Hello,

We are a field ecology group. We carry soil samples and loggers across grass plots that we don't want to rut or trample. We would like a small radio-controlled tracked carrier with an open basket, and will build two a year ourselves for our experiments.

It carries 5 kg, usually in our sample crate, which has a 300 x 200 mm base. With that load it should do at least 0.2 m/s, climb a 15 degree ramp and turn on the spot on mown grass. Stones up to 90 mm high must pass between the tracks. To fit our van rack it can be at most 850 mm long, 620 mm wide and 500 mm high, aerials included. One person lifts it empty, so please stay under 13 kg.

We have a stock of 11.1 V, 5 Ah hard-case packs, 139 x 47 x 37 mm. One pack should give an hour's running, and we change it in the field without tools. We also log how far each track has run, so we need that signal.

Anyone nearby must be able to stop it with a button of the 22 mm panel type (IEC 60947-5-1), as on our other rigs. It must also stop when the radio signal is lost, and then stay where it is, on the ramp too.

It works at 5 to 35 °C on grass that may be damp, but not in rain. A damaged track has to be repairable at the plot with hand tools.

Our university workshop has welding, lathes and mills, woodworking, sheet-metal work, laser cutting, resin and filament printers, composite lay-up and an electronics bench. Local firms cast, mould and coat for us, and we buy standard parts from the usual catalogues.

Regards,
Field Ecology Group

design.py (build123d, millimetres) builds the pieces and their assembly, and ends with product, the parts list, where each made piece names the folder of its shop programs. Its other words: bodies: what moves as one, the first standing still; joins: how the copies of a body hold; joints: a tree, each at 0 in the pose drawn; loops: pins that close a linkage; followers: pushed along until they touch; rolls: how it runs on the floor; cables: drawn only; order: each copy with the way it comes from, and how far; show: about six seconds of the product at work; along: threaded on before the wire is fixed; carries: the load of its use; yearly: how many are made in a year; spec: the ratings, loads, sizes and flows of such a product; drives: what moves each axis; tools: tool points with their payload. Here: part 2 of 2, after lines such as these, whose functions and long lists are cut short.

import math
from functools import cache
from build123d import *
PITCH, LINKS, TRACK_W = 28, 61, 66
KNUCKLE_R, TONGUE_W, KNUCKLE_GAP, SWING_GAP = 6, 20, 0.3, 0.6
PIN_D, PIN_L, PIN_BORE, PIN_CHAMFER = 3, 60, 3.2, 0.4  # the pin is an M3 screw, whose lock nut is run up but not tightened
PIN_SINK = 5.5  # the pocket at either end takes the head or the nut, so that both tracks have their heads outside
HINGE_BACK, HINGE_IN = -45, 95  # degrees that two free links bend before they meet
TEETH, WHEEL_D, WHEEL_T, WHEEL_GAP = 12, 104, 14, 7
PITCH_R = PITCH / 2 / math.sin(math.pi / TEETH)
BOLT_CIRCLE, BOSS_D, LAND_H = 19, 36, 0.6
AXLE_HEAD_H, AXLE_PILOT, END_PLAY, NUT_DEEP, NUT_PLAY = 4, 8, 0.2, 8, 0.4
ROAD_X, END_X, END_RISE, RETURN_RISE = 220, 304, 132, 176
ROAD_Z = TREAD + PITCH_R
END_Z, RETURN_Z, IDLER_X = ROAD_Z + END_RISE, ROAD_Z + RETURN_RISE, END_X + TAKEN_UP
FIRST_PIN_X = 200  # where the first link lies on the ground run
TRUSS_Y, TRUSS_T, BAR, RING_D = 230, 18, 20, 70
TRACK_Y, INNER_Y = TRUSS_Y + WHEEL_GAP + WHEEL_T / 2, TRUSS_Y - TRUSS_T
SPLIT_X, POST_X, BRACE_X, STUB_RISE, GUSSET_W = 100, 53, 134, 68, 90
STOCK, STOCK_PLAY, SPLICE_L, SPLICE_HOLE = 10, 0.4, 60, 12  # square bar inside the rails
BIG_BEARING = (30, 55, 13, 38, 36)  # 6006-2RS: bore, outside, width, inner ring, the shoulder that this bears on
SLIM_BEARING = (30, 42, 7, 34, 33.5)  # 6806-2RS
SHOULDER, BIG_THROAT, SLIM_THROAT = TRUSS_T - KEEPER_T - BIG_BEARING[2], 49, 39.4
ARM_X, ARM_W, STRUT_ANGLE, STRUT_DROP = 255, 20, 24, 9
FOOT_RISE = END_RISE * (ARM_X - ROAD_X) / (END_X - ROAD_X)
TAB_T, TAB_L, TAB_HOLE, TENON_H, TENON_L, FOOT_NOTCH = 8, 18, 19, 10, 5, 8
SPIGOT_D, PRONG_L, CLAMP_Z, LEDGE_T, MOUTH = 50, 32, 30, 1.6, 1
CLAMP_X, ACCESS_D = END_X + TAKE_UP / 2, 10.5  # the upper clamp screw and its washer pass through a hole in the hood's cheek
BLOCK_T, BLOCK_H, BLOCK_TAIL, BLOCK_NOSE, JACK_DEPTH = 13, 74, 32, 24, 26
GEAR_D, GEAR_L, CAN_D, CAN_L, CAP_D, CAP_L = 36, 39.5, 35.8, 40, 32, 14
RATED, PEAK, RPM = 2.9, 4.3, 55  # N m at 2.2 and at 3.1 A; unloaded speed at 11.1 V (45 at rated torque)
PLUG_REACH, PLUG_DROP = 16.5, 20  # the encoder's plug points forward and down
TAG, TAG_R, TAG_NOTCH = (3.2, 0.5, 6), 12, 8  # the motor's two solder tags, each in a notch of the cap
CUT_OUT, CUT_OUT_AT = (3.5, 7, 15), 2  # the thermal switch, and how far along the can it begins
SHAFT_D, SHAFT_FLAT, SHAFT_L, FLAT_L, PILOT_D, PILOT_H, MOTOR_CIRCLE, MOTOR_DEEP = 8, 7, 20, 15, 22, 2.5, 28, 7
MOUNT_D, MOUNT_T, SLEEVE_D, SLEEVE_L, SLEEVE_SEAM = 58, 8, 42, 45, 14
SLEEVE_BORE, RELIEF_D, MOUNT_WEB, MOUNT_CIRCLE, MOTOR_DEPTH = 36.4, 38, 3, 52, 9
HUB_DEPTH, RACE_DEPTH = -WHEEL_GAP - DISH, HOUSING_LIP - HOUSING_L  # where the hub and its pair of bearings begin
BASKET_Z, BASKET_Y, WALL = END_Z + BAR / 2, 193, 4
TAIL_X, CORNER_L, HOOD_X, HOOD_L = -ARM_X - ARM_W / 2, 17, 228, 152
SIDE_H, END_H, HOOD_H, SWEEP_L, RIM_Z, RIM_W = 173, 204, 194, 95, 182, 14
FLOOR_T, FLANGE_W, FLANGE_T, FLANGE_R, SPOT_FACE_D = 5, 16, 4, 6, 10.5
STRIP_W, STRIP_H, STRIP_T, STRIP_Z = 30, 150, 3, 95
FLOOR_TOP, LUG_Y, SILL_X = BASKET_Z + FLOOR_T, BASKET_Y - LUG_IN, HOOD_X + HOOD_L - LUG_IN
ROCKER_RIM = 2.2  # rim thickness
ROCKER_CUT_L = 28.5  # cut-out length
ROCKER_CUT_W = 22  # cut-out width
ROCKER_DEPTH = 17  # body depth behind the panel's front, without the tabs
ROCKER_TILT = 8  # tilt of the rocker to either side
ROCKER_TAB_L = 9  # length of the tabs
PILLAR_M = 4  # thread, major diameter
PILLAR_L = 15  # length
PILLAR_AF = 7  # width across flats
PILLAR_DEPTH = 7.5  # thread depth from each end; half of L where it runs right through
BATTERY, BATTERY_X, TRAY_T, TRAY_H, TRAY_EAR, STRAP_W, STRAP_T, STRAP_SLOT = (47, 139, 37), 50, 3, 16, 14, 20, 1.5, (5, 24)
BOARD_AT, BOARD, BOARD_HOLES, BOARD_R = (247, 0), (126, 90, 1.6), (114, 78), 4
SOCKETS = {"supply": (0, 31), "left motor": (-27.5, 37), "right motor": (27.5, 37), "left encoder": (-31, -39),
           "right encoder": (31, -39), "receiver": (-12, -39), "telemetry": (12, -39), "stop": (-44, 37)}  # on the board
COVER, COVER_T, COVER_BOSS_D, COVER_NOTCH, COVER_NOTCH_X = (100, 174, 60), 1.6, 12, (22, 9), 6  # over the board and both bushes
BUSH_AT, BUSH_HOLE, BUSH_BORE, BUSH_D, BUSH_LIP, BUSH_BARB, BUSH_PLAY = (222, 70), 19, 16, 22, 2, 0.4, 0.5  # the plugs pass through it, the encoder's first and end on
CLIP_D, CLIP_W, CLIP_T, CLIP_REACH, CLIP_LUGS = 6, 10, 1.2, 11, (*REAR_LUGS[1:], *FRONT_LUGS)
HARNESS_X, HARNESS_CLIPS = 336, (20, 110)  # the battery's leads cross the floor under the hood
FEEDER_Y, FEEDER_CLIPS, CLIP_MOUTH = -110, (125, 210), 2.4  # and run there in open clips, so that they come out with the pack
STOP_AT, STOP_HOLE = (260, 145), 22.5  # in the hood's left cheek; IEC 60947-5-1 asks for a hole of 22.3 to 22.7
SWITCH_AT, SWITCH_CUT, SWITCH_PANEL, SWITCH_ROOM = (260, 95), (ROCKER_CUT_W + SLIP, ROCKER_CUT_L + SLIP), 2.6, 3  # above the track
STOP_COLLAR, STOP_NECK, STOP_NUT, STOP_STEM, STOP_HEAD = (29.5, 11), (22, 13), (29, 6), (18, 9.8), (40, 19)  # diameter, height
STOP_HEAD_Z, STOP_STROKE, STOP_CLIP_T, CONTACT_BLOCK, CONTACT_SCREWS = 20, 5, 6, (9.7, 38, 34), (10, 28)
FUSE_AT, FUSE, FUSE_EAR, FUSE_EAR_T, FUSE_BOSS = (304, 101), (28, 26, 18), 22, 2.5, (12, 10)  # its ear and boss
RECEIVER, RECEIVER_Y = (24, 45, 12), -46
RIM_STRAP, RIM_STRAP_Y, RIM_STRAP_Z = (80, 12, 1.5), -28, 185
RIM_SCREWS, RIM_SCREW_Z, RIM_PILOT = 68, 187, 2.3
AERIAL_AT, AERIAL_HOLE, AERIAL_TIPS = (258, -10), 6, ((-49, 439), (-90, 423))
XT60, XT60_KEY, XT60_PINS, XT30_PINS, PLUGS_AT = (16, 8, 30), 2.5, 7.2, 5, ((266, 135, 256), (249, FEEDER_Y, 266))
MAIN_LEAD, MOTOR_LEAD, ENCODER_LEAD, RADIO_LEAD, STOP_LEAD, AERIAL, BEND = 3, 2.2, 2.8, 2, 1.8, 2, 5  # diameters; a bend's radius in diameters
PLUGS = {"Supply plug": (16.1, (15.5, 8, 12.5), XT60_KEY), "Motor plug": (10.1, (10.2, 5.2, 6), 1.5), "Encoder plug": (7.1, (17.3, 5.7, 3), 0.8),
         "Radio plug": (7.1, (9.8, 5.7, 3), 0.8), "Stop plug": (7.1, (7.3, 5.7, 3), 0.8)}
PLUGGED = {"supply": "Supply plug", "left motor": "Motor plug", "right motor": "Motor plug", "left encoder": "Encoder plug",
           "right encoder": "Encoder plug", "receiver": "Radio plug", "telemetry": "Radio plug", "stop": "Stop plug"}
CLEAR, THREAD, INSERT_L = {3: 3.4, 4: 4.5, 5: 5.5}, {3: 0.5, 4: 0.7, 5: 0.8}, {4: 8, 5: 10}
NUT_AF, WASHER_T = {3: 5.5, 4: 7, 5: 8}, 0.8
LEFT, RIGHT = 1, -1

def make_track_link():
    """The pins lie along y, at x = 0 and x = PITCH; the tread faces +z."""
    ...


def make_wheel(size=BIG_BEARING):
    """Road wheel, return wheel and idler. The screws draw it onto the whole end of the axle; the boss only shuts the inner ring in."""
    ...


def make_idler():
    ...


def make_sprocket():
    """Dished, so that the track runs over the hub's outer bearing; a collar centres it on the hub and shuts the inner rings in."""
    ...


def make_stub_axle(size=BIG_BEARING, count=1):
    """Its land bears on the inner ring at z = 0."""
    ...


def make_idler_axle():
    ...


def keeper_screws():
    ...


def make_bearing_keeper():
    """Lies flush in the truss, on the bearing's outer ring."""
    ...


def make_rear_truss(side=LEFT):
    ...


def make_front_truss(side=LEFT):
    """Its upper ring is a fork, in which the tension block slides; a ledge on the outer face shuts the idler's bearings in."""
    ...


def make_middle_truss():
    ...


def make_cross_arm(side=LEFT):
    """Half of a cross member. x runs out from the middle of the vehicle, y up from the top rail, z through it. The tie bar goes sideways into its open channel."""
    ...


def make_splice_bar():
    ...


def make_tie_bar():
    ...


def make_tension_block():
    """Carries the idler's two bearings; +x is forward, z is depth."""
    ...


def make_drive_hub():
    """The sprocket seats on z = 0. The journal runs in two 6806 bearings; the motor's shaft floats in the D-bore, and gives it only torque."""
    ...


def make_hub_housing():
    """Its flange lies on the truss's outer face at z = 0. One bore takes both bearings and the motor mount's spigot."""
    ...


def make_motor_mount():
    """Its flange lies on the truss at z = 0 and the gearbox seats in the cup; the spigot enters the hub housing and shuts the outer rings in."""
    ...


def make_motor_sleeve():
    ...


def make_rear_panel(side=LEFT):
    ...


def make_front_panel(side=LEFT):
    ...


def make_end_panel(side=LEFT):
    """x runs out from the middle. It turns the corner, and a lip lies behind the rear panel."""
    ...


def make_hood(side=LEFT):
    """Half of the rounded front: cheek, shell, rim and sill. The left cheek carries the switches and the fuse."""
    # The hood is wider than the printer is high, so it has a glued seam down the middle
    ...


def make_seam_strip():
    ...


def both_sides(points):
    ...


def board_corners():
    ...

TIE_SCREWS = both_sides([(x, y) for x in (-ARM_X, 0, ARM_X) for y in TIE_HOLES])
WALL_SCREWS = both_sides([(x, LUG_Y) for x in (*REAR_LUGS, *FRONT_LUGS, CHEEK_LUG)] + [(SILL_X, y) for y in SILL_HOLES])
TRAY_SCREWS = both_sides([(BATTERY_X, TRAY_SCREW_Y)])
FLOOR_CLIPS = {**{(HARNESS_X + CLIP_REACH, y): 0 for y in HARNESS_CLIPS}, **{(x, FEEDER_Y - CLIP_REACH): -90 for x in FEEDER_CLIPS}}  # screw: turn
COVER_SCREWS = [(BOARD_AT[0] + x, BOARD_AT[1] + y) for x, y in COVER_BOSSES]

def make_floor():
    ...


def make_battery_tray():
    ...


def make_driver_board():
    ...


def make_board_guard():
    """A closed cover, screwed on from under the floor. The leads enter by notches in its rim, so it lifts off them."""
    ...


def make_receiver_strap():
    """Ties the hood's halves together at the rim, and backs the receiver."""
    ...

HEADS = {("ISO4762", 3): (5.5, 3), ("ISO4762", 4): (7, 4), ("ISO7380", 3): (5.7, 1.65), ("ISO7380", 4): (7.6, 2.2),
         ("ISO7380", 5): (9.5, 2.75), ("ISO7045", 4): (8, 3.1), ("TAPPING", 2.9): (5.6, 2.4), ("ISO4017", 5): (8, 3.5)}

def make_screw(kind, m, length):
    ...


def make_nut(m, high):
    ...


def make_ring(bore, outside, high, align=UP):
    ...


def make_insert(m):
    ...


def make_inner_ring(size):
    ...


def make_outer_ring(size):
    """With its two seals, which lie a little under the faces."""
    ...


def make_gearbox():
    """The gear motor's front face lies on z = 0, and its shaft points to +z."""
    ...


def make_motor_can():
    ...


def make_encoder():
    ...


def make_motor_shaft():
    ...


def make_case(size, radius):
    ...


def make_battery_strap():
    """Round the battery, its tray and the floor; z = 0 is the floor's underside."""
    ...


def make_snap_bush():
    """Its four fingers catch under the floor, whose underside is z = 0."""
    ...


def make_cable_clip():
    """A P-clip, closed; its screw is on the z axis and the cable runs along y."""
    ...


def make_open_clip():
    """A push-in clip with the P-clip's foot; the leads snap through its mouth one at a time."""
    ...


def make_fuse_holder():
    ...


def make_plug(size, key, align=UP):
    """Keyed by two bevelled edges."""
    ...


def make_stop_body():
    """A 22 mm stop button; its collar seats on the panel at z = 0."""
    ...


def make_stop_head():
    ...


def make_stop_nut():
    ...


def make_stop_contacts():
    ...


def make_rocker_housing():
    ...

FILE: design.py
def make_rocker_rocker():
    r, slope = ROCKER_CUT_L / 2 - 1.3, math.tan(math.radians(ROCKER_TILT))
    top = ROCKER_RIM / 2 + 0.3  # height of the V's bottom above the pivot
    with BuildPart() as level:
        with BuildSketch(Plane.XZ):
            Circle(r)
            Polygon((0, top), (r, top + r * slope), (r, -2), (-r, -2), (-r, top + r * slope), align=None, mode=Mode.INTERSECT)
        extrude(amount=ROCKER_CUT_W / 2 - 1, both=True)
        with Locations(Location((0, 0, 0), (90, 0, 0))):
            Cylinder(0.6, ROCKER_CUT_W - 0.9)
        with BuildSketch(Plane(Location((0.55 * r, 0, top + 0.55 * r * slope), (0, -ROCKER_TILT, 0)))):
            Rectangle(r * 0.4, 0.6)  # I: on
        extrude(amount=-0.2, mode=Mode.SUBTRACT)
        with BuildSketch(Plane(Location((-0.55 * r, 0, top + 0.55 * r * slope), (0, ROCKER_TILT, 0)))):
            Circle(r * 0.2)  # O: off
            Circle(r * 0.2 - 0.5, mode=Mode.SUBTRACT)
        extrude(amount=-0.2, mode=Mode.SUBTRACT)
    with BuildPart() as rocker:
        with Locations(Location((0, 0, ROCKER_RIM / 2), (0, -ROCKER_TILT, 0))):
            add(level.part)
    return rocker.part


def make_pillar_standoff():
    up = (Align.CENTER, Align.CENTER, Align.MIN)
    with BuildPart() as standoff:
        Cylinder(0.59 * PILLAR_AF, PILLAR_L, align=up)
        chamfer(standoff.edges().filter_by(GeomType.CIRCLE), 0.08 * PILLAR_AF)  # turned ends, which cut the hexagon's corners
        with BuildSketch():
            RegularPolygon(PILLAR_AF / 2, 6, major_radius=False, rotation=30)
        extrude(amount=PILLAR_L, mode=Mode.INTERSECT)
        with Locations((0, 0, 0), (0, 0, PILLAR_L - PILLAR_DEPTH)):
            Cylinder(PILLAR_M / 2, PILLAR_DEPTH, align=up, mode=Mode.SUBTRACT)  # threads, at their major diameter
    return standoff.part


# ---------------------------------------------------------------- the track's course

SPROCKET, IDLER = (-END_X, END_Z), (IDLER_X, END_Z)
FREE_WHEELS = {"rear road wheel": (-ROAD_X, ROAD_Z), "middle road wheel": (0, ROAD_Z), "front road wheel": (ROAD_X, ROAD_Z),
               "return wheel": (0, RETURN_Z), "idler": IDLER}
WRAPPED = [(ROAD_X, ROAD_Z), (-ROAD_X, ROAD_Z), SPROCKET, (0, RETURN_Z), IDLER]  # in the order that a link meets them


def heading(a, b):
    return math.atan2(b[1] - a[1], b[0] - a[0])


def course(along, sag):
    """The point of the pitch line that far from the front road wheel. The two top runs hang by sag."""
    k = 0
    while True:
        a, b, c = (WRAPPED[(k + i) % len(WRAPPED)] for i in range(3))
        run, out = math.dist(a, b), heading(a, b) + math.pi / 2
        if along <= run:
            f = along / run
            r = PITCH_R - sag * math.sin(math.pi * f) ** 2 * (RETURN_Z in (a[1], b[1]))
            return a[0] + (b[0] - a[0]) * f + r * math.cos(out), a[1] + (b[1] - a[1]) * f + r * math.sin(out)
        wrap = (heading(a, b) - heading(b, c)) % math.tau * PITCH_R
        if along <= run + wrap:
            out -= (along - run) / PITCH_R
            return b[0] + PITCH_R * math.cos(out), b[1] + PITCH_R * math.sin(out)
        along, k = along - run - wrap, k + 1


@cache
def pins(travel):
    """x and z of every pin once the track has run that far, with the sag at which the loop closes."""
    def lay(sag):
        along = ROAD_X - FIRST_PIN_X + travel
        points = [course(along, sag)]
        for _ in range(LINKS):
            for _ in range(5):
                along += PITCH - math.dist(points[-1], course(along, sag))
            points.append(course(along, sag))
        return points[:-1], points[0][0] - points[-1][0]

    sag, slack = 6, lay(0)[1]
    for _ in range(4):
        sag *= math.sqrt(slack / (slack - lay(sag)[1]))
    return lay(sag)[0]


def link_angles(travel):
    points = pins(travel)
    return [math.degrees(heading(a, b)) for a, b in zip(points, points[1:] + points[:1])]


def hinge_angles(travel):
    """How far each link is bent inward from the one before it."""
    angles = link_angles(travel)
    return [(angles[k - 1] - angles[k] + 180) % 360 - 180 for k in range(LINKS)]


def wheel_angle(centre):
    """The turn at which a seat lies on the nearest knuckle."""
    return math.degrees(heading(centre, min(pins(0), key=lambda p: math.dist(p, centre))))


# ---------------------------------------------------------------- where each copy goes, and in which order

PLACES, BODIES, JOINS, JOINTS, FOLLOWERS, DRIVES, LOOPS = {}, {"chassis": []}, [], [], [], [], []
FLIP, ABOVE, BELOW, OUT_OF_BASKET = Rot(180, 0, 0), (0, 0, 1), (0, 0, -1), (0, 0, END_H)
SIDES = {LEFT: "left", RIGHT: "right"}
ARMS = {-ARM_X: 1, 0: 1, ARM_X: -1}  # each cross member, and the way that its channel and tabs face
SHOW_STEP, SHOW_STEPS, SHOW_SECONDS = PITCH / 4, 36, 6
SHOW = [k * SHOW_STEP for k in (*range(1, SHOW_STEPS), *range(SHOW_STEPS, SHOW_STEPS // 2 - 1, -1))]


def place(piece, where, body="chassis"):
    PLACES.setdefault(piece, []).append(where)
    BODIES.setdefault(body, []).append(f"{piece}-{len(PLACES[piece])}")
    return BODIES[body][-1]


def put(names, way, travel):
    return {"put": [names] if isinstance(names, str) else names, "from": list(way), "travel": travel}


def put_round(names, *path):
    """In by several straight moves, listed from its place outward."""
    return {"put": [names] if isinstance(names, str) else names, "path": [list(move) for move in path]}


def group(name, steps, way, travel):
    return [{"group": name, "steps": steps}, put("@" + name, way, travel)]


def join(how, held, holder):
    JOINS.extend([name, holder, how] for name in ([held] if isinstance(held, str) else held))
    return held


def on_side(side, x, z, depth=0, face=TRUSS_Y):
    """A place on that side, with y up and z inward."""
    return Location(Plane((x, side * (face - depth), z), x_dir=(side, 0, 0), z_dir=(0, -side, 0)))


def circle_of_four(d, start=45):
    return [Rot(0, 0, start + 90 * k) * Pos(d / 2, 0, 0) for k in range(4)]


def inserts(m, holder, places):
    return join("press", [place(f"Insert M{m}", p) for p in places], holder)


def bearing(kind, where, holder, shaft, body):
    return [join("press", place(f"{kind} outer ring", where), holder), join("press", place(f"{kind} inner ring", where, body), shaft)]


def axis_of(side, name, centre):
    JOINTS.append({"name": name, "type": "hinge", "on": "chassis", "moves": name, "at": [centre[0], side * TRACK_Y, centre[1]], "axis": [0, 1, 0]})
    return on_side(side, *centre) * Rot(0, 0, side * wheel_angle(centre))


def free_wheel(side, name, holder):
    """Bearing, stub axle and wheel; the track's knuckles turn it. Its screws get 0.3 N m over the lock nuts' drag."""
    centre, body, inside, outside = FREE_WHEELS[name], f"{SIDES[side]} {name}", (0, -side, 0), (0, side, 0)
    hub = axis_of(side, body, centre)
    land = SHOULDER + (2 * SLIM_BEARING[2] if name == "idler" else BIG_BEARING[2])
    axle = place("Idler axle" if name == "idler" else "Stub axle", hub * Pos(0, 0, land), body)
    if name == "idler":
        steps = [put(bearing("Slim bearing", hub * Pos(0, 0, land - k * SLIM_BEARING[2]), holder, axle, body), outside, 25) for k in (1, 2)]
    else:
        ring = on_side(side, *centre)
        steps = [put(bearing("Wheel bearing", hub * Pos(0, 0, SHOULDER), holder, axle, body), inside, 20),
                 put(place("Bearing keeper", ring * Pos(0, 0, land)), inside, 10),
                 put([place("Keeper screw", ring * p * FLIP) for p in keeper_screws().locations], outside, 25)]
    face = hub * Pos(0, 0, -WHEEL_GAP - WHEEL_T)
    wheel = place({"idler": "Idler", "return wheel": "Return wheel"}.get(name, "Road wheel"), face, body)
    nuts = [place("Lock nut", hub * p * Pos(0, 0, land + LAND_H + AXLE_HEAD_H - NUT_DEEP) * Rot(0, 0, 30), body) for p in circle_of_four(BOLT_CIRCLE)]
    screws = [place("Wheel screw", face * p * FLIP, body) for p in circle_of_four(BOLT_CIRCLE)]
    met = [k for k in range(LINKS) if any(math.dist(pins(t)[(k + 1) % LINKS], centre) < WHEEL_D / 2 + 2 * KNUCKLE_R for t in (0, *SHOW))]
    FOLLOWERS.append({"joint": body, "between": [wheel, *(f"Track link-{k + 1 + LINKS * (side == RIGHT)}" for k in met)], "pushed": True})
    return steps + [put(axle, inside, 35), put(nuts, inside, 25), put(wheel, outside, 20), put(screws, outside, 45)]


def drive(side):
    """Housing and mount clamp the truss between them. Their screws are tightened when the mount's spigot has centred the motor in the housing."""
    body, inside, outside = f"{SIDES[side]} drive", (0, -side, 0), (0, side, 0)
    fixed, turning = on_side(side, *SPROCKET) * Rot(0, 0, 0 if side == LEFT else 180), axis_of(side, body, SPROCKET)
    housing, hub = place("Hub housing", fixed), place("Drive hub", turning * Pos(0, 0, HUB_DEPTH), body)
    front, face = fixed * Pos(0, 0, MOTOR_DEPTH) * FLIP, turning * Pos(0, 0, -WHEEL_GAP - WHEEL_T)
    can = front * Rot(0, 0, side * PLUG_DROP)
    case = [place("Gearbox", front), place("Motor", can), place("Encoder", can)]
    shaft = place("Motor shaft", turning * Pos(0, 0, MOTOR_DEPTH) * FLIP, body)
    cut_out = place("Thermal switch", can * Pos((CAN_D + CUT_OUT[0]) / 2, 0, -GEAR_L - CUT_OUT_AT - CUT_OUT[2]))
    DRIVES.append({"joint": body, "by": [case[0], shaft], "rated": RATED, "peak": PEAK, "speed": RPM * 6})
    # The hub is pressed in on the bench, with a tube through the housing's lip under the inner rings
    spindle = [{"put": [housing]}, *(put(bearing("Slim bearing", turning * Pos(0, 0, RACE_DEPTH + k * SLIM_BEARING[2]), housing, hub, body), inside, 25) for k in (0, 1)),
               put(hub, inside, 30)]
    unit = [{"put": [*case, shaft]}, put(place("Motor mount", fixed * Pos(0, 0, MOTOR_DEPTH)), outside, 35),
            put([place("Motor screw", front * p * Pos(0, 0, MOUNT_WEB)) for p in circle_of_four(MOTOR_CIRCLE)], outside, 25)]
    return [*group(f"{SIDES[side]} hub", spindle, outside, 15), *group(f"{SIDES[side]} motor", unit, inside, 35),
            put([place("Mount screw", fixed * p * Pos(0, 0, MOTOR_DEPTH + MOUNT_T)) for p in circle_of_four(MOUNT_CIRCLE, 0)], inside, 30),
            put(place("Sprocket", face, body), outside, 15),
            put([place("Sprocket screw", face * p * FLIP, body) for p in circle_of_four(BOLT_CIRCLE)], outside, 20),
            put(join("glue", place("Motor sleeve", can * FLIP * Pos(0, 0, MOUNT_T)), case[0]), inside, 110),
            put(join("glue", cut_out, case[1]), Plane(can).x_dir, 10)]


def clamp_screw(side, rise):
    """The upper one goes in from inside the basket."""
    where, way = on_side(side, CLAMP_X, END_Z + rise, TRUSS_T + BLOCK_T), [(0, -side * 42, 0)]
    if rise > 0:
        way += [(0, 0, 15), (-130, 0, 0), OUT_OF_BASKET]
    return [put_round(place("Washer", where), *way), put_round(place("Clamp screw", where * Pos(0, 0, WASHER_T)), *way)]


def tensioner(side, truss):
    inside, back = (0, -side, 0), (-1, 0, 0)
    slider = place("Tension block", on_side(side, *IDLER) * Rot(0, 0, 0 if side == LEFT else 180))
    along = lambda x: Location(Plane((x, side * (TRUSS_Y - JACK_DEPTH), END_Z), x_dir=(0, 0, 1), z_dir=back))
    clamps = [on_side(side, CLAMP_X, END_Z + s * CLAMP_Z, TRUSS_T) for s in (1, -1)]
    unit = [{"put": [slider]}, put(inserts(5, slider, [along(IDLER_X - BLOCK_TAIL)]), back, 15), *free_wheel(side, "idler", slider),
            put(place("Jack nut", along(IDLER_X - BLOCK_TAIL)), back, 10),
            put(place("Jack screw", along(ARM_X + ARM_W / 2 + HEADS["ISO4017", 5][1])), back, 35)]
    return [put(inserts(4, truss, clamps), inside, 12), *group(f"{SIDES[side]} tensioner", unit, (1, 0, 0), 80), *clamp_screw(side, -CLAMP_Z)]


def running_gear(side):
    """One side: truss, wheels, drive, tensioner and three cross arms."""
    hand, inside, outside, origin = SIDES[side].title(), (0, -side, 0), (0, side, 0), on_side(side, 0, ROAD_Z)
    middle, ends = place("Middle truss", origin * Rot(0, 0, 90)), {-1: place(f"{hand} rear truss", origin), 1: place(f"{hand} front truss", origin)}
    steps = [{"put": [middle]}]
    for way, truss in ends.items():
        depth = (TRUSS_T - STOCK_PLAY) / 2
        steps += [put([place("Splice bar", on_side(side, way * SPLIT_X, z, depth)) for z in (ROAD_Z, END_Z)], (way, 0, 0), 35), put(truss, (way, 0, 0), 35),
                  put([place("Splice screw", on_side(side, way * SPLIT_X + s * SPLICE_HOLE, z) * FLIP) for z in (ROAD_Z, END_Z) for s in (1, -1)], outside, 20)]
    for name, truss in (("rear road wheel", ends[-1]), ("middle road wheel", middle), ("front road wheel", ends[1]), ("return wheel", middle)):
        steps += free_wheel(side, name, truss)
    steps += drive(side)
    for (x, way), truss in zip(ARMS.items(), (ends[-1], middle, ends[1])):
        feet = [on_side(side, x + way * TAB_HOLE, END_Z, TRUSS_T), on_side(side, x, ROAD_Z + FOOT_RISE, TRUSS_T)]
        where = Location(Plane((x - way * ARM_W / 2, 0, END_Z), x_dir=(0, way, 0), z_dir=(way, 0, 0)))
        steps += [put(inserts(4, truss, feet), inside, 12), put(place("Cross arm A" if way == side else "Cross arm B", where), inside, 15),
                  put([place("Arm screw", p * Pos(0, 0, TAB_T)) for p in feet], inside, 50)]
    return steps + tensioner(side, ends[1])


def track(side):
    """Each link with its pin is a body. The first lies on the ground run, and the last closes the loop on it."""
    hand, points, bent = SIDES[side], pins(0), hinge_angles(0)
    bodies = [f"{hand} link {k + 1}" for k in range(LINKS)]
    steps, heads = [], []
    for k, ((x, z), angle) in enumerate(zip(points, link_angles(0))):
        where, at = Pos(x, side * TRACK_Y, z) * Rot(0, -angle, 0), [x, side * TRACK_Y, z]
        link = place("Track link", where, bodies[k])
        nut = place("Track nut", where * Rot(90 * side, 0, 0) * Pos(0, 0, TRACK_W / 2 - PIN_SINK), bodies[k])
        heads.append(place("Track pin", where * Rot(-90 * side, 0, 0) * Pos(0, 0, TRACK_W / 2 - PIN_SINK), bodies[k]))
        steps += group(bodies[k], [{"put": [link]}, put(nut, (0, -side, 0), 10)], Plane(where).z_dir, 25)
        if k:
            JOINTS.append({"name": f"{hand} hinge {k + 1}", "type": "hinge", "on": bodies[k - 1], "moves": bodies[k], "at": at, "axis": [0, 1, 0],
                           "range": [HINGE_BACK - bent[k], HINGE_IN - bent[k]], "limp": True})
        else:
            JOINTS.append({"name": f"{hand} track", "type": "slide", "on": "chassis", "moves": bodies[0], "at": at, "axis": [-1, 0, 0],
                           "range": [0, max(SHOW)], "limp": True})
            LOOPS.append({"between": [bodies[-1], bodies[0]], "at": at, "axis": [0, 1, 0]})
    return steps + [put(heads, (0, side, 0), TRACK_W)]


def on_cheek(x, y, depth=0):
    return on_side(LEFT, x, BASKET_Z + y, depth, BASKET_Y)


def switches(hood):
    """Stop button, main switch and fuse, in the hood's left cheek."""
    stop, switch, inside, outside = on_cheek(*STOP_AT) * FLIP, on_cheek(*SWITCH_AT) * FLIP * Rot(0, 0, -90), (0, -1, 0), (0, 1, 0)
    pivot, ear = switch * Pos(0, 0, ROCKER_RIM / 2), on_cheek(FUSE_AT[0] - FUSE_EAR, FUSE_AT[1], WALL + FUSE_BOSS[1])
    button = [place("Stop button body", stop), place("Stop button head", stop, "stop button")]
    rocker = [join("snap", place("Main switch housing", switch), hood), place("Main switch rocker", switch, "main switch")]
    JOINTS.append({"name": "stop button", "type": "slide", "on": "chassis", "moves": "stop button", "at": list(stop.position), "axis": [0, -1, 0], "range": [0, STOP_STROKE], "holds_by": button})
    JOINTS.append({"name": "main switch", "type": "hinge", "on": "chassis", "moves": "main switch", "at": list(pivot.position), "axis": list(Plane(pivot).y_dir), "range": [0, 2 * ROCKER_TILT], "holds_by": rocker})
    return [put(button, outside, 20), put(place("Stop button nut", stop * Pos(0, 0, -WALL)), inside, 20), put(place("Stop button contacts", stop), inside, 20),
            put(rocker, outside, 35), put(inserts(4, hood, [ear]), inside, 15), put(place("Fuse holder", on_cheek(*FUSE_AT, WALL)), inside, 30),
            put(place("Short screw", ear * Pos(0, 0, FUSE_EAR_T)), inside, 20)]


def basket():
    under = lambda x, y, z=BASKET_Z: Pos(x, y, z) * FLIP
    floor = place("Floor", Pos(0, 0, BASKET_Z))
    ends = [place(f"{hand.title()} end panel", Location(Plane((TAIL_X, 0, BASKET_Z), x_dir=(0, 1, 0), z_dir=(1, 0, 0)))) for hand in SIDES.values()]
    screws = [place("Floor screw", Pos(x, y, FLOOR_TOP + FLANGE_T * (x == -ARM_X))) for x, y in TIE_SCREWS]
    steps, hoods, strips = [put(floor, ABOVE, 30), *(put(end, ABOVE, END_H + 10) for end in ends), put(screws, ABOVE, END_H + 30)], [], []
    clips = [place("Open clip" if x in FEEDER_CLIPS else "Cable clip", Pos(x, y, FLOOR_TOP) * Rot(0, 0, turn)) for (x, y), turn in FLOOR_CLIPS.items()]
    steps += [put(clips, ABOVE, 15),
              put([place("Through screw", under(*p)) for p in FLOOR_CLIPS], BELOW, 20),
              put([place("Lock nut", Pos(*p, FLOOR_TOP + 2 * CLIP_T)) for p in FLOOR_CLIPS], ABOVE, 15), *controller()]
    for (side, hand), end in zip(SIDES.items(), ends):
        origin = on_side(side, 0, BASKET_Z, 0, BASKET_Y)
        rear, front, hood = (place(f"{hand.title()} {piece}", origin) for piece in ("rear panel", "front panel", "hood"))
        join("glue", rear, end)
        hoods.append(hood)
        for panel, x0, x1 in ((rear, TAIL_X, 0), (front, 0, HOOD_X), (hood, HOOD_X, HOOD_X + HOOD_L)):
            lugs = [under(x, y, FLOOR_TOP) for x, y in WALL_SCREWS if x0 < x < x1 and y * side > 0]
            unit = [{"put": [panel]}, put(inserts(4, panel, lugs), BELOW, 15), *(switches(hood) if panel == "Left hood-1" else [])]
            steps += group(panel[:-2].lower(), unit, ABOVE, 220)
        for x, panels in ((0, [rear, front]), (HOOD_X, [front, hood])):
            strips.append((place("Seam strip", on_side(side, x, BASKET_Z + STRIP_Z, WALL, BASKET_Y)), panels, (-STRIP_W, -side * STRIP_W, 0)))
    strips.append((place("Seam strip", Location(Plane((TAIL_X + WALL, 0, BASKET_Z + STRIP_Z), x_dir=(0, 1, 0), z_dir=(1, 0, 0)))), ends, (STRIP_W, 0, 0)))
    join("glue", *hoods)
    steps.append(put([place("Cable clip", under(x, s * LUG_Y) * Rot(0, 0, -90 * s)) for x in CLIP_LUGS for s in SIDES], BELOW, 15))
    steps.append(put([place("Wall screw", under(x, y, BASKET_Z - 2 * CLIP_T * (x in CLIP_LUGS))) for x, y in WALL_SCREWS], BELOW, 20))
    for strip, panels, way in strips:
        join("glue", panels, strip)
        steps.append(put_round(strip, way, OUT_OF_BASKET))
    across = lambda x, y, z: Location(Plane((x, y, BASKET_Z + z), x_dir=(0, -1, 0), z_dir=(-1, 0, 0)))
    receiver = place("Receiver", Pos(HOOD_X + RECEIVER[0] / 2, RECEIVER_Y, BASKET_Z + RIM_Z - RECEIVER[2]))
    return steps + [put(place("Receiver strap", across(HOOD_X, RIM_STRAP_Y, RIM_STRAP_Z)), (-1, 0, 0), 15),
                    put([place("Rim screw", across(HOOD_X - RIM_STRAP[2], RIM_STRAP_Y + s * RIM_SCREWS / 2, RIM_SCREW_Z)) for s in SIDES], (-1, 0, 0), 15),
                    put_round(join("glue", receiver, hoods[1]), (0, 0, -25), (-60, 0, 0), OUT_OF_BASKET)]


BOARD_Z = FLOOR_TOP + PILLAR_L
BOARD_PLACE = Pos(*BOARD_AT, BOARD_Z) * Rot(0, 0, -90)


def on_socket(name):
    return BOARD_PLACE * Pos(*SOCKETS[name], BOARD[2] + PLUGS[PLUGGED[name]][0])


def controller():
    corners, top = board_corners(), BOARD_Z + BOARD[2]
    return [put(join("snap", [place("Snap bush", Pos(x, y, BASKET_Z)) for x, y in both_sides([BUSH_AT])], "Floor-1"), ABOVE, 15),
            put([place("Board pillar", Pos(x, y, FLOOR_TOP)) for x, y in corners], ABOVE, 20),
            put([place("Short screw", Pos(x, y, BASKET_Z) * FLIP) for x, y in corners], BELOW, 15),
            put(place("Driver board", BOARD_PLACE), ABOVE, 60),
            put([place("Board screw", Pos(x, y, top)) for x, y in corners], ABOVE, 15),
            put([place(plug, on_socket(name)) for name, plug in PLUGGED.items()], ABOVE, END_H)]


def electrics():
    cover = place("Board guard", Pos(*BOARD_AT, FLOOR_TOP))
    return [{"group": "cover", "steps": [{"put": [cover]}, put(inserts(4, cover, [Pos(x, y, FLOOR_TOP) * FLIP for x, y in COVER_SCREWS]), BELOW, 15)]},
            put_round("@cover", (0, 0, COVER[2]), (-COVER[0], 0, 0), OUT_OF_BASKET),
            put([place("Wall screw", Pos(x, y, BASKET_Z) * FLIP) for x, y in COVER_SCREWS], BELOW, 20),
            put(place("Battery tray", Pos(BATTERY_X, 0, FLOOR_TOP)), ABOVE, 30),
            put([place("Through screw", Pos(x, y, FLOOR_TOP + TRAY_T)) for x, y in TRAY_SCREWS], ABOVE, 20),
            put([place("Lock nut", Pos(x, y, BASKET_Z) * FLIP) for x, y in TRAY_SCREWS], BELOW, 15),
            put(place("Battery", Pos(BATTERY_X, 0, FLOOR_TOP + TRAY_T)), ABOVE, 40),
            {"put": [place("Battery strap", Pos(BATTERY_X, 0, BASKET_Z))], "in_place": "tied"},  # threaded through the slots and closed by its hooks
            put_round([place("Plug pair", Pos(p)) for p in PLUGS_AT], (-130, 0, 0), OUT_OF_BASKET)]


ORDER = [{"group": "left side", "steps": running_gear(LEFT)}, {"put": ["@left side"]}, *group("right side", running_gear(RIGHT), (0, -1, 0), 30),
         *(put(place("Tie bar", Pos(x, 0, END_Z + STOCK_PLAY / 2) * Rot(0, 0, 90)), (way, 0, 0), 30) for x, way in ARMS.items()),
         *basket(), *electrics(), *track(LEFT), *track(RIGHT), *clamp_screw(LEFT, CLAMP_Z), *clamp_screw(RIGHT, CLAMP_Z)]


def show_frame(travel):
    move = {"roll": travel}
    for hand in SIDES.values():
        move |= {f"{hand} drive": travel * 360 / (TEETH * PITCH), f"{hand} track": travel}
        move |= {f"{hand} hinge {k + 1}": now - rest for k, (now, rest) in enumerate(zip(hinge_angles(travel), hinge_angles(0))) if k}
    return {"move": move, "seconds": SHOW_SECONDS / len(SHOW), "steady": True}


# ---------------------------------------------------------------- cables

RED, BLACK, GREY = "red rubber", "black rubber", "dark grey rubber"
LOW, RISER_Y = FLOOR_TOP + 5, 70  # leads run along the floor, and rise beside the board
LEVELS = {"Supply plug": 55.5, "Motor plug": 41, "Encoder plug": 37, "Radio plug": 37, "Stop plug": 37}  # at which they cross it
NOTCH_X = BOARD_AT[0] + COVER_NOTCH_X


def lead(d, finish, *corners):
    """A cable from corner to corner, with each corner rounded."""
    points = [Vector(p) for p in corners]
    runs = [b - a for a, b in zip(points, points[1:])]
    shares = [run.length * (0.95 if run in (runs[0], runs[-1]) else 0.49) for run in runs]
    through = [(points[0], runs[0])]
    for k, (before, after) in enumerate(zip(runs, runs[1:])):
        reach = min(BEND * d * math.tan(math.radians(before.get_angle(after)) / 2), *shares[k:k + 2])
        through += [(points[k + 1] - before.normalized() * reach, before), (points[k + 1] + after.normalized() * reach, after)]
    through.append((points[-1], runs[-1]))
    return {"d": d, "finish": finish, "through": [["chassis", list(p), list(way.normalized())] for p, way in through]}


def into_socket(name, foot, across=0):
    """The last corners of a lead that rises from foot, crosses the board and comes down into its plug."""
    top, level = (on_socket(name) * Pos(across, 0, PLUGS[PLUGGED[name]][1][2])).position, FLOOR_TOP + LEVELS[PLUGGED[name]]
    return Vector(foot), (Vector(foot).X, Vector(foot).Y, level), (top.X, top.Y, level), top


def into_cover(name, side, shift, across=0):
    """In by the notch on that side."""
    return (NOTCH_X + shift, side * (COVER[1] / 2 + 14), LOW), *into_socket(name, (NOTCH_X + shift, side * RISER_Y, LOW), across)


def motor_leads(side):
    """The power leads are soldered to the motor's tags. The encoder's lead has two more cores, spliced beside its plug to the thermal switch's leads.
    They run through the cross arms' triangles, along the clips, and up through the bush into the board's cover."""
    hand, can = SIDES[side], PLACES["Motor"][side == RIGHT]
    at = lambda forward, down, back: (can * Pos(forward, side * down, -GEAR_L - back)).position
    tag, tag_face, plug, switch_r, switch_end = CAN_L + TAG_NOTCH / 2, TAG_R + TAG[1] / 2, CAN_L + CAP_L / 2, (CAN_D + CUT_OUT[0]) / 2, CUT_OUT_AT + CUT_OUT[2]
    y, clipped, dipped = side * (LUG_Y - CLIP_REACH), BASKET_Z - CLIP_T - CLIP_D / 2, END_Z - BAR
    shared = [(TAIL_X, side * 148, dipped - 2), (CLIP_LUGS[0] - 70, y, dipped), (CLIP_LUGS[0] - 25, y, clipped), (CLIP_LUGS[1] + 14, y, clipped),
              (-ARM_W + 3, y, dipped + 2), (ARM_W - 5, y, dipped + 2), (CLIP_LUGS[2] - 13, y, clipped), (BUSH_AT[0], y, clipped),
              (BUSH_AT[0], side * (BUSH_AT[1] + 40), END_Z - 8), (BUSH_AT[0], side * BUSH_AT[1], END_Z - 8)]
    cores = ((MOTOR_LEAD, RED, [at(0, tag_face, tag), at(0, 22, tag), at(17, 21, tag - 4)], (-2.6, side * 1.15, 1.25), "motor", -XT30_PINS / 2),
             (MOTOR_LEAD, BLACK, [at(0, -tag_face, tag), at(0, -23, tag), at(22, -18, tag - 4)], (0, -side * 1.15, 1.25), "motor", XT30_PINS / 2),
             (ENCODER_LEAD, GREY, [at(PLUG_REACH, 0, plug), at(PLUG_REACH + 8, 0, plug)], (2.6, 0, -1.1), "encoder", 0))
    leads = [lead(STOP_LEAD, BLACK, at(switch_r, 1.5 * s, switch_end), at(switch_r + 2, 2.6 * s, plug), at(PLUG_REACH, 2.6 * s, plug)) for s in (1, -1)]
    for d, finish, start, shift, socket, pin in cores:
        *way, foot = (Vector(p) + Vector(shift) for p in shared)
        leads.append(lead(d, finish, *start, *way, *into_socket(f"{hand} {socket}", foot, pin)))
    return leads


def cheek(at, dx, dz, depth):
    return on_cheek(at[0] + dx, at[1] + dz, depth).position

def supply_leads():
    """Battery, plug, fuse, main switch, plug, board."""
    board_plug, battery_plug = (Vector(p) for p in PLUGS_AT)
    pole = lambda plug, sign, up: plug + Vector(sign * XT60_PINS / 2, 0, up)
    half, cells, fuse_face, tabs = XT60[2] / 2, FLOOR_TOP + TRAY_H + 7, WALL + FUSE[2], ROCKER_DEPTH + ROCKER_TAB_L
    leads = [lead(MAIN_LEAD, RED, cheek(FUSE_AT, -6, 0, fuse_face), cheek(FUSE_AT, -6, 0, 37), cheek(SWITCH_AT, 0, 10, 37), cheek(SWITCH_AT, 0, 10, tabs)),
             lead(MAIN_LEAD, RED, cheek(SWITCH_AT, 0, 0, tabs), cheek(SWITCH_AT, 0, 0, 38), pole(board_plug, -1, 43), pole(board_plug, -1, half))]
    clipped = FLOOR_TOP + CLIP_T + CLIP_D / 2
    onward = {1: [(HARNESS_X + MAIN_LEAD / 2, 160, clipped), cheek(FUSE_AT, 7, -40, 12), cheek(FUSE_AT, 7, -FUSE[1] / 2, 12)],
              -1: [(HARNESS_X - MAIN_LEAD / 2, board_plug.Y, clipped), (296, board_plug.Y, 262), (292, board_plug.Y, 284), pole(board_plug, 1, 28), pole(board_plug, 1, half)]}
    slack = {1: [(240, 128, 228), (226, 134, 280), (214, 140, 292), (198, 146, 280), (197, 146, 252), (216, 138, 238), (240, 120, LOW)], -1: []}
    for sign, finish in ((1, RED), (-1, BLACK)):
        x, y, turn = BATTERY_X - 4 * sign, FEEDER_Y - sign * MAIN_LEAD / 2, onward[sign][0][0]
        leads += [lead(MAIN_LEAD, finish, (x, -BATTERY[1] / 2, cells), (x, y, cells), (x + 45, y, clipped), (FEEDER_CLIPS[1] + 10, y, clipped),
                       pole(battery_plug, sign, clipped - battery_plug.Z), pole(battery_plug, sign, -half)),
                  lead(MAIN_LEAD, finish, pole(battery_plug, sign, half), pole(battery_plug, sign, 30 - 2 * sign), (288, y, battery_plug.Z + 30 - 2 * sign),
                       (279, y, clipped), (turn, y, clipped), *onward[sign]),
                  lead(MAIN_LEAD, finish, pole(board_plug, -sign, -half), pole(board_plug, -sign, 7 * sign - 35), *slack[sign],
                       *into_cover("supply", LEFT, -2 * sign, -sign * XT60_PINS / 2))]
    return leads


def stop_leads():
    """The button's two contacts lie in series, in the feed of the relays' coils."""
    across, up, back = CONTACT_SCREWS[0] / 2, CONTACT_SCREWS[1] / 2, STOP_NECK[1] + CONTACT_BLOCK[2]
    link = lead(STOP_LEAD, RED, *(cheek(STOP_AT, dx, up, back + out) for dx, out in ((across, 0), (across, 4), (11, 22), (-11, 22), (-across, 4), (-across, 0))))
    return [link, *(lead(STOP_LEAD, BLACK, cheek(STOP_AT, across * s, -CONTACT_BLOCK[1] / 2, 44), cheek(STOP_AT, across * s, -28, 44), cheek(STOP_AT, 14 + 2 * s, -70, 48),
                         cheek(STOP_AT, 18 + 2 * s, LOW - BASKET_Z - STOP_AT[1], 48), *into_cover("stop", LEFT, 7 + 1.25 * s, -1.25 * s)) for s in (1, -1))]


def radio_leads():
    """Control and telemetry run along the rim and down the cheeks; two aerials leave through the hood."""
    z, leads = BASKET_Z + RIM_Z - RECEIVER[2] / 2, []
    for side, name in ((LEFT, "receiver"), (RIGHT, "telemetry")):
        end, wall = RECEIVER_Y + side * RECEIVER[1] / 2, side * (BASKET_Y - 10)
        leads.append(lead(RADIO_LEAD, BLACK, (HOOD_X + 4, end, z), (HOOD_X + 4, wall, z + 2 * side), (HOOD_X + 4, wall, LOW + 10), *into_cover(name, side, -7)))
    for shift, tip in zip((1.1, -1.1), AERIAL_TIPS):
        x, y = AERIAL_AT[0], AERIAL_AT[1] + shift
        leads.append(lead(AERIAL, RED, (HOOD_X + RECEIVER[0] - 3, RECEIVER_Y + RECEIVER[1] / 2, z - 2 - shift), (x, y, z - 2 - shift), (x, y, BASKET_Z + HOOD_H + 7), (x, *tip)))
    return leads


def copies(name, piece):
    return [where * piece for where in PLACES[name]]


if __name__ == "__main__":
    assembly = Compound(children=[
        *copies("Middle truss", make_middle_truss()),  # Middle truss
        *copies("Left rear truss", make_rear_truss(LEFT)),  # Left rear truss
        *copies("Right rear truss", make_rear_truss(RIGHT)),  # Right rear truss
        *copies("Left front truss", make_front_truss(LEFT)),  # Left front truss
        *copies("Right front truss", make_front_truss(RIGHT)),  # Right front truss
        *copies("Splice bar", make_splice_bar()),  # Splice bar
        *copies("Cross arm A", make_cross_arm(LEFT)),  # Cross arm A
        *copies("Cross arm B", make_cross_arm(RIGHT)),  # Cross arm B
        *copies("Tie bar", make_tie_bar()),  # Tie bar
        *copies("Tension block", make_tension_block()),  # Tension block
        *copies("Road wheel", make_wheel()),  # Road wheel
        *copies("Return wheel", make_wheel()),  # Return wheel
        *copies("Idler", make_idler()),  # Idler
        *copies("Sprocket", make_sprocket()),  # Sprocket
        *copies("Stub axle", make_stub_axle()),  # Stub axle
        *copies("Idler axle", make_idler_axle()),  # Idler axle
        *copies("Bearing keeper", make_bearing_keeper()),  # Bearing keeper
        *copies("Track link", make_track_link()),  # Track link
        *copies("Drive hub", make_drive_hub()),  # Drive hub
        *copies("Hub housing", make_hub_housing()),  # Hub housing
        *copies("Motor mount", make_motor_mount()),  # Motor mount
        *copies("Motor sleeve", make_motor_sleeve()),  # Motor sleeve
        *copies("Floor", make_floor()),  # Floor
        *copies("Left end panel", make_end_panel(LEFT)),  # Left end panel
        *copies("Right end panel", make_end_panel(RIGHT)),  # Right end panel
        *copies("Left rear panel", make_rear_panel(LEFT)),  # Left rear panel
        *copies("Right rear panel", make_rear_panel(RIGHT)),  # Right rear panel
        *copies("Left front panel", make_front_panel(LEFT)),  # Left front panel
        *copies("Right front panel", make_front_panel(RIGHT)),  # Right front panel
        *copies("Left hood", make_hood(LEFT)),  # Left hood
        *copies("Right hood", make_hood(RIGHT)),  # Right hood
        *copies("Seam strip", make_seam_strip()),  # Seam strip
        *copies("Battery tray", make_battery_tray()),  # Battery tray
        *copies("Driver board", make_driver_board()),  # Driver board
        *copies("Board guard", make_board_guard()),  # Board guard
        *copies("Receiver strap", make_receiver_strap()),  # Receiver strap
        *copies("Gearbox", make_gearbox()),  # Gearbox
        *copies("Motor", make_motor_can()),  # Motor
        *copies("Encoder", make_encoder()),  # Encoder
        *copies("Motor shaft", make_motor_shaft()),  # Motor shaft
        *copies("Thermal switch", make_case(CUT_OUT, 0.5)),  # Thermal switch
        *copies("Wheel bearing outer ring", make_outer_ring(BIG_BEARING)),  # Wheel bearing outer ring
        *copies("Wheel bearing inner ring", make_inner_ring(BIG_BEARING)),  # Wheel bearing inner ring
        *copies("Slim bearing outer ring", make_outer_ring(SLIM_BEARING)),  # Slim bearing outer ring
        *copies("Slim bearing inner ring", make_inner_ring(SLIM_BEARING)),  # Slim bearing inner ring
        *copies("Battery", make_case(BATTERY, 3)),  # Battery
        *copies("Battery strap", make_battery_strap()),  # Battery strap
        *copies("Receiver", make_case(RECEIVER, 1)),  # Receiver
        *copies("Fuse holder", make_fuse_holder()),  # Fuse holder
        *copies("Plug pair", make_plug(XT60, XT60_KEY, Align.CENTER)),  # Plug pair
        *copies("Supply plug", make_plug(*PLUGS["Supply plug"][1:])),  # Supply plug
        *copies("Motor plug", make_plug(*PLUGS["Motor plug"][1:])),  # Motor plug
        *copies("Encoder plug", make_plug(*PLUGS["Encoder plug"][1:])),  # Encoder plug
        *copies("Radio plug", make_plug(*PLUGS["Radio plug"][1:])),  # Radio plug
        *copies("Stop plug", make_plug(*PLUGS["Stop plug"][1:])),  # Stop plug
        *copies("Stop button body", make_stop_body()),  # Stop button body
        *copies("Stop button head", make_stop_head()),  # Stop button head
        *copies("Stop button nut", make_stop_nut()),  # Stop button nut
        *copies("Stop button contacts", make_stop_contacts()),  # Stop button contacts
        *copies("Main switch housing", make_rocker_housing()),  # Main switch housing
        *copies("Main switch rocker", make_rocker_rocker()),  # Main switch rocker
        *copies("Snap bush", make_snap_bush()),  # Snap bush
        *copies("Cable clip", make_cable_clip()),  # Cable clip
        *copies("Open clip", make_open_clip()),  # Open clip
        *copies("Board pillar", make_pillar_standoff()),  # Board pillar
        *copies("Track pin", make_screw("ISO4762", PIN_D, PIN_L)),  # Track pin
        *copies("Track nut", make_nut(PIN_D, 4)),  # Track nut
        *copies("Board screw", make_screw("ISO7380", 4, 8)),  # Board screw
        *copies("Wheel screw", make_screw("ISO7045", 4, 40)),  # Wheel screw
        *copies("Sprocket screw", make_screw("ISO7045", 4, 16)),  # Sprocket screw
        *copies("Splice screw", make_screw("ISO7380", 4, 16)),  # Splice screw
        *copies("Arm screw", make_screw("ISO4762", 4, 16)),  # Arm screw
        *copies("Floor screw", make_screw("ISO7380", 5, 25)),  # Floor screw
        *copies("Wall screw", make_screw("ISO7380", 4, 16)),  # Wall screw
        *copies("Through screw", make_screw("ISO7380", 4, 14)),  # Through screw
        *copies("Keeper screw", make_screw("ISO7380", 3, 18)),  # Keeper screw
        *copies("Short screw", make_screw("ISO7380", 4, 10)),  # Short screw
        *copies("Motor screw", make_screw("ISO7380", 3, 8)),  # Motor screw
        *copies("Mount screw", make_screw("ISO7380", 3, 25)),  # Mount screw
        *copies("Clamp screw", make_screw("ISO4762", 4, 25)),  # Clamp screw
        *copies("Jack screw", make_screw("ISO4017", 5, 35)),  # Jack screw
        *copies("Rim screw", make_screw("TAPPING", 2.9, 9.5)),  # Rim screw
        *copies("Lock nut", make_nut(4, 5)),  # Lock nut
        *copies("Jack nut", make_nut(5, 2.5)),  # Jack nut
        *copies("Washer", make_ring(4.3, 9, WASHER_T)),  # Washer
        *copies("Insert M4", make_insert(4)),  # Insert M4
        *copies("Insert M5", make_insert(5)),  # Insert M5
    ])


def made(folder, material="PETG", finish="white plastic", **more):
    return {"folder": folder, "material": material, "finish": finish, **more}


def bought(name, material, finish, grams, **more):
    return {"bought": name, "material": material, "finish": finish, "grams": grams, **more}


def thread(m, start, end, male=False, pitch=None):
    return {"male": male, "d": m, "pitch": pitch or THREAD[m], "from": list(start), "to": list(end)}


GEAR_MOTOR = "planetary gear motor 36 mm, short can, 12 V, 2.2 A, 100:1, 60 rpm, 2.9 N m, solder tags, encoder"
STOP_BUTTON = "emergency stop button 22 mm, 40 mm head, twist release, 2 NC, 1 A at 24 V DC"
MAIN_SWITCH = "rectangular rocker switch 31 x 25, cut-out 28.5 x 22, 1-pole, 16 A"
ALUMINIUM = "aluminium 6061-T6"

product = {
    "name": "Tracked carrier robot",
    "yearly": 2,
    "pieces": {
        **{name: made(name.lower().replace(" ", "_")) for name in (
            "Middle truss", "Left rear truss", "Right rear truss", "Left front truss", "Right front truss", "Cross arm A", "Cross arm B",
            "Tension block", "Sprocket", "Idler", "Stub axle", "Idler axle", "Motor sleeve", "Left end panel", "Right end panel", "Left rear panel", "Right rear panel",
            "Left front panel", "Right front panel", "Left hood", "Right hood", "Battery tray", "Board guard")},
        "Road wheel": made("wheel", finish="black plastic"),
        "Return wheel": made("wheel", finish="black plastic"),
        "Track link": made("track_link", finish="#2b2a2e plastic"),
        "Splice bar": made("splice_bar", ALUMINIUM, "aluminium"),
        "Tie bar": made("tie_bar", ALUMINIUM, "aluminium"),
        "Drive hub": made("drive_hub", "aluminium 7075-T6", "aluminium"),
        "Hub housing": made("hub_housing", ALUMINIUM, "aluminium"),
        "Motor mount": made("motor_mount", ALUMINIUM, "black anodised aluminium"),
        "Bearing keeper": made("bearing_keeper", "aluminium 5052-H32", "white paint"),
        "Floor": made("floor", "ABS"),
        "Seam strip": made("seam_strip", "PET"),
        "Receiver strap": made("receiver_strap", "aluminium 5052-H32", "aluminium"),
        "Driver board": made("driver_board", "FR4", "green plastic"),
        "Gearbox": bought(GEAR_MOTOR, "steel and zinc", "steel", 182,
                          threads=[thread(3, p.position, (p * Pos(0, 0, -MOTOR_DEEP)).position) for p in circle_of_four(MOTOR_CIRCLE)]),
        "Motor": bought(GEAR_MOTOR, "zinc steel", "grey zinc steel", 140),
        "Encoder": bought(GEAR_MOTOR, "pa6", "black plastic", 12),
        "Motor shaft": bought(GEAR_MOTOR, "steel C45", "steel", 11),
        "Thermal switch": bought("bimetal thermal protector KSD9700, opens at 65 C, resets itself, 5 A", "pbt", "white plastic", 1),
        "Wheel bearing outer ring": bought("sealed ball bearing 6006-2RS, 30 x 55 x 13", "steel", "blackened steel", 75),
        "Wheel bearing inner ring": bought("sealed ball bearing 6006-2RS, 30 x 55 x 13", "steel", "steel", 40),
        "Slim bearing outer ring": bought("sealed ball bearing 6806-2RS, 30 x 42 x 7", "steel", "blackened steel", 16),
        "Slim bearing inner ring": bought("sealed ball bearing 6806-2RS, 30 x 42 x 7", "steel", "steel", 10),
        "Battery": bought("lithium polymer battery pack 3S, hard case, 11.1 V, 5 Ah, with protection board and thermistor", "lithium cells", "#6f7fd0 plastic", 400),
        "Battery strap": bought("hook-and-loop strap 20 x 250", "fabric", "black fabric", 5, flexible=True),
        "Receiver": bought("radio receiver 2.4 GHz, 6 channels, 5 V, with failsafe and telemetry", "ABS", "black plastic", 14),
        "Fuse holder": bought("blade fuse holder with ear and 10 A fuse", "pa6", "#5c5048 plastic", 14),
        "Plug pair": bought("XT60 plug and socket, 30 A", "pa6", "#f2a233 plastic", 7),
        "Supply plug": bought("XT60 cable plug, 30 A", "pa6", "#f2a233 plastic", 3),
        "Motor plug": bought("XT30 cable plug, 15 A", "pa6", "#f2a233 plastic", 1),
        "Encoder plug": bought("JST XH cable plug, 6-way, 3 A", "pa66", "white plastic", 0.6),
        "Radio plug": bought("JST XH cable plug, 3-way, 3 A", "pa66", "white plastic", 0.3),
        "Stop plug": bought("JST XH cable plug, 2-way, 3 A", "pa66", "white plastic", 0.2),
        "Stop button body": bought(STOP_BUTTON, "pa6", "black plastic", 14, threads=[thread(STOP_NECK[0], (0, 0, -STOP_NECK[1]), (0, 0, -0.5), True, 1.5)]),
        "Stop button head": bought(STOP_BUTTON, "pa6", "red plastic", 14),
        "Stop button nut": bought(STOP_BUTTON, "pa6", "black plastic", 3, threads=[thread(STOP_NECK[0], (0, 0, -STOP_NUT[1]), (0, 0, 0), False, 1.5)]),
        "Stop button contacts": bought(STOP_BUTTON, "pa6", "black plastic", 28),
        "Main switch housing": bought(MAIN_SWITCH, "pa66", "grey plastic", 9.4),
        "Main switch rocker": bought(MAIN_SWITCH, "pa66", "black plastic", 3.1),
        "Snap bush": bought("nylon snap bush for cables, 19 mm hole, 16 mm bore, panel to 5.5 mm", "pa66", "black plastic", 1.1, flexible=True),
        "Cable clip": bought("nylon P-clip 6 mm, 10 wide, M4, black", "pa6", "black plastic", 0.65, flexible=True),
        "Open clip": bought("nylon push-in cable clip 6 mm, open top, 10 wide, M4, black", "pa6", "black plastic", 0.6, flexible=True),
        "Board pillar": bought("hexagon standoff M4 x 15, female-female, 7 across flats, brass", "brass", "brass", 4.18,
                               threads=[thread(4, (0, 0, z), (0, 0, PILLAR_DEPTH)) for z in (0, PILLAR_L)]),
        # Machine screws without a lock nut or jack nut have a nylon locking patch (DIN 267-28), which their names leave out
        **{name: {"bought": size, "finish": "stainless steel"} for name, size in {
            "Wheel screw": "ISO7045 M4x40", "Sprocket screw": "ISO7045 M4x16", "Arm screw": "ISO4762 M4x16", "Floor screw": "ISO7380 M5x25",
            "Wall screw": "ISO7380 M4x16", "Short screw": "ISO7380 M4x10", "Motor screw": "ISO7380 M3x8", "Clamp screw": "ISO4762 M4x25",
            "Jack screw": "ISO4017 M5x35", "Rim screw": "TAPPING 2.9x9.5", "Board screw": "ISO7380 M4x8", "Lock nut": "ISO10511 M4",
            "Track pin": f"ISO4762 M{PIN_D}x{PIN_L}", "Track nut": f"ISO10511 M{PIN_D}",
            "Jack nut": "ISO4035 M5", "Washer": "ISO7089 M4", "Through screw": "ISO7380 M4x14", "Keeper screw": "ISO7380 M3x18"}.items()},
        "Splice screw": {"bought": "ISO7380 M4x16", "finish": "blackened steel"},
        "Mount screw": {"bought": "ISO7380 M3x25", "finish": "blackened steel"},
        **{f"Insert M{m}": {"bought": f"INSERT M{m}x{length}"} for m, length in INSERT_L.items()},
    },
    "bodies": BODIES,
    "joins": JOINS,
    "joints": JOINTS,
    "loops": LOOPS,
    "followers": FOLLOWERS,
    "drives": DRIVES,
    "rolls": {"along": [1, 0, 0], "wheels": []},  # it runs on its tracks, not on wheels, and steers by their difference in speed
    "tools": [{"on": "Floor-1", "at": [-110, 0, FLOOR_TOP], "payload_kg": 5}],
    "carries": [{"on": ["Floor-1"], "newtons": 50}],
    # 11.1 V, 4.6 A rated, 6.5 A peak: battery, XT60, 10 A fuse, 16 A main switch, XT60, J1 of the board; 1.5 mm2 leads.
    # 5 V, 1 A: converter U7 on the board, for the current limiters, the receiver and both encoders. The Nano makes its own 5 V from the 11.1 V.
    # Left motor: driver U1, bridge Q1 to Q4, relay K1, XT30 J2; right motor: U4, Q5 to Q8, K2, J3; 0.75 mm2 leads to the solder tags; 2.2 A rated.
    # A shunt and a comparator in every leg chop the current at 3.1 A, driving or braking, whatever the Nano asks.
    # A thermal switch on each can opens at 65 C, which guards the winding of a jammed motor and the PETG round it.
    # On the board both lie in series with the stop button, in the feed of the relays' coils, so either one stops and brakes both tracks.
    # Stop button: J8, 60 mA. It opens the feed of both relays' coils; the Nano waits for centred sticks before it arms again.
    # A relay at rest (stop, hot motor, main switch, fuse, lost signal, reset) lays its motor across 3.3 ohm: it brakes with 2.9 A at most, and needs no supply for it.
    # Loaded, the gears' drag then holds up to 10 degrees, and it creeps at 3 cm/s on 20.
    # Left encoder: J4, Nano D2 and D4; right encoder: J5, D3 and D7; six cores each, two of them for the thermal switch.
    # Receiver: control on J6 (RX), telemetry on J7 (D8); three cores each.
    # The Nano's firmware mixes and ramps the sticks, and drops the relays when the signal is lost; it is left out, as is the hand-held transmitter
    "cables": [*motor_leads(LEFT), *motor_leads(RIGHT), *supply_leads(), *stop_leads(), *radio_leads()],
    "order": ORDER,
    "show": [show_frame(travel) for travel in SHOW],
    "spec": {"size": [745, 556, 408], "grams": 10000, "volts": 11.1, "watts": 50, "run_hours": 1,  # the mass is an estimate
             "loads": [{"joint": f"{hand} drive", "newton_metres": PEAK} for hand in SIDES.values()]},
}
